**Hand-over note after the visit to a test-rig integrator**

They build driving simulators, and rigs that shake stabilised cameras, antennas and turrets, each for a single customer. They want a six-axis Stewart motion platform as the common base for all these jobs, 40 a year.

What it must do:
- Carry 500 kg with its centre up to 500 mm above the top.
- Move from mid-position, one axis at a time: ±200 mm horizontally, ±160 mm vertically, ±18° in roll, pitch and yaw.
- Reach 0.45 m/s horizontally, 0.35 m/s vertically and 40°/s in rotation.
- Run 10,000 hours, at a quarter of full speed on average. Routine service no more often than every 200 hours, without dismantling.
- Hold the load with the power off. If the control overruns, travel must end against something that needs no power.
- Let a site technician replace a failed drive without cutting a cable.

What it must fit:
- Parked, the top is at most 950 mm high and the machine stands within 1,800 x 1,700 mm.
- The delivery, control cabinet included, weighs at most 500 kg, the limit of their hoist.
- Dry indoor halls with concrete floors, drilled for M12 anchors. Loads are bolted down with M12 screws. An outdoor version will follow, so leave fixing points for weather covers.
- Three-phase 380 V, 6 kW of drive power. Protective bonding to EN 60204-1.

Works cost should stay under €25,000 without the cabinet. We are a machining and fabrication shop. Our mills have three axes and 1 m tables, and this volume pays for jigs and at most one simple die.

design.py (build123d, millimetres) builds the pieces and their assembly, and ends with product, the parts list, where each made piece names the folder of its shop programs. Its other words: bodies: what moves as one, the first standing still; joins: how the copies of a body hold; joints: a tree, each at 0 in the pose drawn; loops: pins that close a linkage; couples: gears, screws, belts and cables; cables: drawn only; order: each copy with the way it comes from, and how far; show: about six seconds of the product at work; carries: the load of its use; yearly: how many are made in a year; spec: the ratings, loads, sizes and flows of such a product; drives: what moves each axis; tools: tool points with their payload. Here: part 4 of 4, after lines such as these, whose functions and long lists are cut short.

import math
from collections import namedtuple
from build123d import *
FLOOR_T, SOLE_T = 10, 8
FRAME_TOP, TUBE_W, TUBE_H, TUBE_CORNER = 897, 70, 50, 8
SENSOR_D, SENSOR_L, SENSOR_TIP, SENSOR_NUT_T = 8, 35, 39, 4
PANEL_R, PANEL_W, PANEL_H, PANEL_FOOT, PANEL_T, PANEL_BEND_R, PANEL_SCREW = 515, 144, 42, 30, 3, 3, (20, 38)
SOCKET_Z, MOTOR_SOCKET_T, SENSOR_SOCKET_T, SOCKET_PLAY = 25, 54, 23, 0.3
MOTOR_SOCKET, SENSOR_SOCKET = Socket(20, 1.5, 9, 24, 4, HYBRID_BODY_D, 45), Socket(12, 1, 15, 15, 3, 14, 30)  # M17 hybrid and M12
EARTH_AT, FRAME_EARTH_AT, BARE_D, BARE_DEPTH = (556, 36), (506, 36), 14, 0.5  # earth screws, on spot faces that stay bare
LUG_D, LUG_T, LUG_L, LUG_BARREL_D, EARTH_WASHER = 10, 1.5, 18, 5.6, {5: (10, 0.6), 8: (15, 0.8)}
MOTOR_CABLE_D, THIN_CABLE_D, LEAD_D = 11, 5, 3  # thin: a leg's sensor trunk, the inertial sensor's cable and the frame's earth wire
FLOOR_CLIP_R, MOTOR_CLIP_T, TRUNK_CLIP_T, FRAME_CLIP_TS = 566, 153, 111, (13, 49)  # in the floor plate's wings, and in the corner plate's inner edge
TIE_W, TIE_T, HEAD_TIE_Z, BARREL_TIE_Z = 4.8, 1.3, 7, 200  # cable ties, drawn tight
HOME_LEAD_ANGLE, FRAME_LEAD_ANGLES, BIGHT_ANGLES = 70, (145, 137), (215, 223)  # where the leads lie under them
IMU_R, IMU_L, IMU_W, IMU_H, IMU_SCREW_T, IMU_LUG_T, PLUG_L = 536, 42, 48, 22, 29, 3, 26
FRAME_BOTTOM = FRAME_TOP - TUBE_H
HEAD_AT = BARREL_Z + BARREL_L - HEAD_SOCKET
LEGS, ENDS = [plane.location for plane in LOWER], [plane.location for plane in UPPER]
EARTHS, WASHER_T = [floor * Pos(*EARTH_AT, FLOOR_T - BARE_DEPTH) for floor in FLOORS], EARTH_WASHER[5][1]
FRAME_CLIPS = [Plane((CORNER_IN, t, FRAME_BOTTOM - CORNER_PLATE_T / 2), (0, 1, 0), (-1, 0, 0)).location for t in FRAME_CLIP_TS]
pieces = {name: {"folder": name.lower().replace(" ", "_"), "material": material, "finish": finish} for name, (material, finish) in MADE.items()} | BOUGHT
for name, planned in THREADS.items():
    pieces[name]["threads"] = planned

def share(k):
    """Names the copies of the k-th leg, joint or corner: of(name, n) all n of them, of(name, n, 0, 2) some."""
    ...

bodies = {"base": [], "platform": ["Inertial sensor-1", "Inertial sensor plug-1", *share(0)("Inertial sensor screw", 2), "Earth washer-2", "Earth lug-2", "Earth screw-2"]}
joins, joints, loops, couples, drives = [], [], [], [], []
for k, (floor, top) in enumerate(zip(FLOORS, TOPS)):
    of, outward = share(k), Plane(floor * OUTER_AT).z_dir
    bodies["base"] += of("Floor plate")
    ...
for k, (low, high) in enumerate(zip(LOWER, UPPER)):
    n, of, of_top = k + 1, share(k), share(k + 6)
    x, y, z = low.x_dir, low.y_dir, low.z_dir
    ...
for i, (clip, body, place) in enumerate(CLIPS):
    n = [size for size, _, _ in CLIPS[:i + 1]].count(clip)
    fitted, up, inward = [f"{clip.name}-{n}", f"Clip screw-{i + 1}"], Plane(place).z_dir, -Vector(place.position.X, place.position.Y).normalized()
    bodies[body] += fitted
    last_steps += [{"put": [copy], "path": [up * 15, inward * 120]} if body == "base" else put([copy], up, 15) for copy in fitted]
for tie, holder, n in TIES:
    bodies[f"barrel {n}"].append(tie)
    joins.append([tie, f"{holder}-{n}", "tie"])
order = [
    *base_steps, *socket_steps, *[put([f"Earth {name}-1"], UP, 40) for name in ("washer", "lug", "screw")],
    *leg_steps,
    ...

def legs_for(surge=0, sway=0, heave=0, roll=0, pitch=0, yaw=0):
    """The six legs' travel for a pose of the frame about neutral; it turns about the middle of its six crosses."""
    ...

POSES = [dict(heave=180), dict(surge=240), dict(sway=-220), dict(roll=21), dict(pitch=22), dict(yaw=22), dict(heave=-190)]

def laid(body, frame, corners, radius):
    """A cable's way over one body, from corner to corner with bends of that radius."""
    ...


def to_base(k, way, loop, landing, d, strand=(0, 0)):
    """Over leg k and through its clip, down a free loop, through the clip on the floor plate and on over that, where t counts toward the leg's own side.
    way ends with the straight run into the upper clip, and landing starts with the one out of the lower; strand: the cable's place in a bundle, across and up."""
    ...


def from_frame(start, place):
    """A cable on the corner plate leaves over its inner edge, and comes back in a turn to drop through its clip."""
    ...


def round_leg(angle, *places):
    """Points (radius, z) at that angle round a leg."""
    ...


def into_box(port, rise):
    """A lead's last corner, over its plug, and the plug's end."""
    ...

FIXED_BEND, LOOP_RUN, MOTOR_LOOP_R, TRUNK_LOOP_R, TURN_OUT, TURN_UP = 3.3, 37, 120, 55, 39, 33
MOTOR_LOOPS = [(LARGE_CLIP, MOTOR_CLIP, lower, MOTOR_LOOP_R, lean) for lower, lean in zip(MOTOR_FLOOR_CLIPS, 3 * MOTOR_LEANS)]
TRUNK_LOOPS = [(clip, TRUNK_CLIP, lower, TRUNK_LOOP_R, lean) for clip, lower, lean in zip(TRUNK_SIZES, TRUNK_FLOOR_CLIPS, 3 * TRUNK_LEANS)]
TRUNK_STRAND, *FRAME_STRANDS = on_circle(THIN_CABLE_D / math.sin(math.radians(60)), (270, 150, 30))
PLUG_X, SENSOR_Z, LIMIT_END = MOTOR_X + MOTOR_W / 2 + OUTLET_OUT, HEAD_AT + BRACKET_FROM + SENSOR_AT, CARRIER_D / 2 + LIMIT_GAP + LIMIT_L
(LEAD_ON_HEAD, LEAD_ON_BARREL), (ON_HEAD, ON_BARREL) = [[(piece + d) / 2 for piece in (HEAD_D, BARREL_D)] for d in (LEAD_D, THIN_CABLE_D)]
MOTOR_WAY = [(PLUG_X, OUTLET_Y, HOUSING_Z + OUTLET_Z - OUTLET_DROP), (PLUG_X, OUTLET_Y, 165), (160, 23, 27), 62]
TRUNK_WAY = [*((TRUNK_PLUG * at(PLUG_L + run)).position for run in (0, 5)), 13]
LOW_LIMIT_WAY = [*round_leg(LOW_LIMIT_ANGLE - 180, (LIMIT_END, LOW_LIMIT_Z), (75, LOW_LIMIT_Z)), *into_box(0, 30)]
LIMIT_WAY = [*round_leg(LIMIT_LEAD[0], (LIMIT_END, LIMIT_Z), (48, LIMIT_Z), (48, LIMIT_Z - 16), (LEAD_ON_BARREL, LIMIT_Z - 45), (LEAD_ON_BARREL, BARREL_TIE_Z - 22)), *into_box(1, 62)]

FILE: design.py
HOME_WAY = [(0, SENSOR_TIP + SENSOR_L, SENSOR_Z), (0, 88, SENSOR_Z), (6, 88, SENSOR_Z - 26),
            *round_leg(HOME_LEAD_ANGLE, (LEAD_ON_HEAD, HEAD_AT + 19), (LEAD_ON_HEAD, HEAD_AT - 3), (LEAD_ON_BARREL, HEAD_AT - 30), (LEAD_ON_BARREL, BARREL_TIE_Z - 14)), *into_box(2, 76)]
SOCKETS_Z, MOTOR_END, SENSOR_END = FLOOR_T + SOCKET_Z, *[PANEL_R + PANEL_T + socket.body_l for socket in (MOTOR_SOCKET, SENSOR_SOCKET)]
LUG_Z = WASHER_T - BARE_DEPTH + LUG_BARREL_D / 2 + 0.1
MOTOR_LANDING = [44, (FLOOR_CLIP_R + 44, MOTOR_SOCKET_T, SOCKETS_Z), (MOTOR_END, MOTOR_SOCKET_T, SOCKETS_Z)]
TRUNK_LANDING = [25, (FLOOR_CLIP_R + 25, 52, 19), (FLOOR_CLIP_R + 25, SENSOR_SOCKET_T, SOCKETS_Z), (SENSOR_END, SENSOR_SOCKET_T, SOCKETS_Z)]
IMU_LANDING = [31, (FLOOR_CLIP_R + 31, 34, 15), (566, 0, SOCKETS_Z), (SENSOR_END, 0, SOCKETS_Z)]
BOND_LANDING = [25, (FLOOR_CLIP_R + 25, EARTH_AT[1], FLOOR_T + LUG_Z), (EARTH_AT[0] + LUG_L, EARTH_AT[1], FLOOR_T + LUG_Z)]
FRAME_STARTS = [(IMU_R - IMU_L / 2 - PLUG_L, 0, FRAME_BOTTOM + IMU_H / 2), (FRAME_EARTH_AT[0] - LUG_L, FRAME_EARTH_AT[1], FRAME_BOTTOM + LUG_Z)]
# The frame's two cables hang in a bight of 880 mm from their clips to the tie on leg 1's head, which grips them on their way up and again on their way down.
BIGHT_OUT, BIGHT_Z, BIGHT_R = 220, 385, 90
FRAME_WAYS = [[*round_leg(rising, (ON_HEAD, HEAD_AT), (ON_HEAD + 2, top)), *round_leg(180, (ON_HEAD + 4, top)),
               *round_leg(falling, (ON_HEAD + 2, top), (ON_HEAD, HEAD_AT - 3), (ON_BARREL, HEAD_AT - 40), (ON_BARREL, low)), (0, y, low - 35), (48, y, 105), 26]
              for rising, falling, top, low, y in zip(BIGHT_ANGLES, FRAME_LEAD_ANGLES, (HEAD_AT + 30, HEAD_AT + 36), (170, 185), (52, 60))]

# Rails, all from the control cabinet (left out); its cables plug into the sockets at each corner, and 400 V shares no socket with the sensors:
#   380 V three-phase, 16 A -> isolator, breakers, filter, two contactors -> six servo drives (400 V, 3 A rated, 9 A peak) with braking resistors.
#   24 V, 10 A -> brakes (6 x 0.4 A), home and limit sensors (18 x 0.02 A), inertial sensor (0.05 A), safety relay.
# Motor n (2.8 A rated, 8.4 A peak): drive n, by leg n's own M17 socket (14 A) and drag-chain hybrid cable, 4 x 1 mm2 with its earth, screened; plug 14 A.
# Brake n: drive n's brake output, by a screened pair of 0.34 mm2 in that cable. Encoder n: drive n's feedback input, by its other screened pair, fed from the drive.
# Leg n's three sensors: each by its own lead and M8 plug to the leg's box, and from there by the trunk (supply and three signals) to leg n's M12 socket.
#   The two limit sensors go to drive n's limit inputs; either one stops the drive and closes the brake. The home sensor goes to its reference input:
#   it checks the encoder's zero, and reports that the leg is parked.
# Inertial sensor: the control computer's CAN port, by the cable down leg 1 to the front corner's middle socket.
# The stop button on the cabinet opens the two-channel safety relay: the drives ramp down, the brakes close, the contactors cut the 380 V.
# Earth: 4 mm2 from the cabinet to a screw of its own on each floor plate, and 4 mm2 of drag-chain wire from the front plate up leg 1 to the frame. Serrated washers bond
#   beams and socket brackets. Each leg is earthed twice: by its motor cable's earth core, and by the braid, which is clamped in plug and socket.
cables = [{"d": THIN_CABLE_D, "finish": finish, "through": [
    *from_frame(start, place), *laid("barrel 1", LEGS[0], round_leg(angle, (BIGHT_OUT, HEAD_AT), (BIGHT_OUT, BIGHT_Z), (ON_HEAD, BIGHT_Z), (ON_HEAD, HEAD_AT)), BIGHT_R)[1:-1],
    *to_base(0, way, TRUNK_LOOPS[0], landing, THIN_CABLE_D, strand)]}
    for finish, start, place, angle, way, landing, strand in zip(("black rubber", "#8fae2a rubber"), FRAME_STARTS, FRAME_CLIPS, BIGHT_ANGLES, FRAME_WAYS, (IMU_LANDING, BOND_LANDING), FRAME_STRANDS)]
for k, leg in enumerate(LEGS):
    cables += [{"d": MOTOR_CABLE_D, "finish": "black rubber", "through": to_base(k, MOTOR_WAY, MOTOR_LOOPS[k], MOTOR_LANDING, MOTOR_CABLE_D)},
               {"d": THIN_CABLE_D, "finish": "black rubber", "through": to_base(k, TRUNK_WAY, TRUNK_LOOPS[k], TRUNK_LANDING, THIN_CABLE_D, (0, 0) if k else TRUNK_STRAND)},
               *({"d": LEAD_D, "finish": "#c8701c rubber", "through": laid(f"barrel {k + 1}", leg, way, FIXED_BEND * LEAD_D)} for way in (LOW_LIMIT_WAY, LIMIT_WAY, HOME_WAY))]

# It stands by itself. To run, it is held down by twelve M12 floor anchors and fenced off; anchors and fence belong to the site
product = {
    "name": "Six-axis Stewart motion platform, 500 kg",
    "yearly": 40,
    "pieces": pieces,
    "bodies": bodies,
    "joins": joins,
    "joints": joints,
    "loops": loops,
    "couples": couples,
    "drives": drives,
    "tools": [{"on": "Long tube-1", "at": [0, 0, FRAME_TOP], "payload_kg": 500}],
    "carries": [{"on": share(0)("Short tube", 3), "newtons": 4905}],
    "cables": cables,
    "order": order,
    "show": [{"move": legs_for(**pose), "seconds": 0.9} for pose in POSES],
    "spec": {"size": [1600, None, None], "grams": 410000, "volts": 380, "watts": 6000},
}
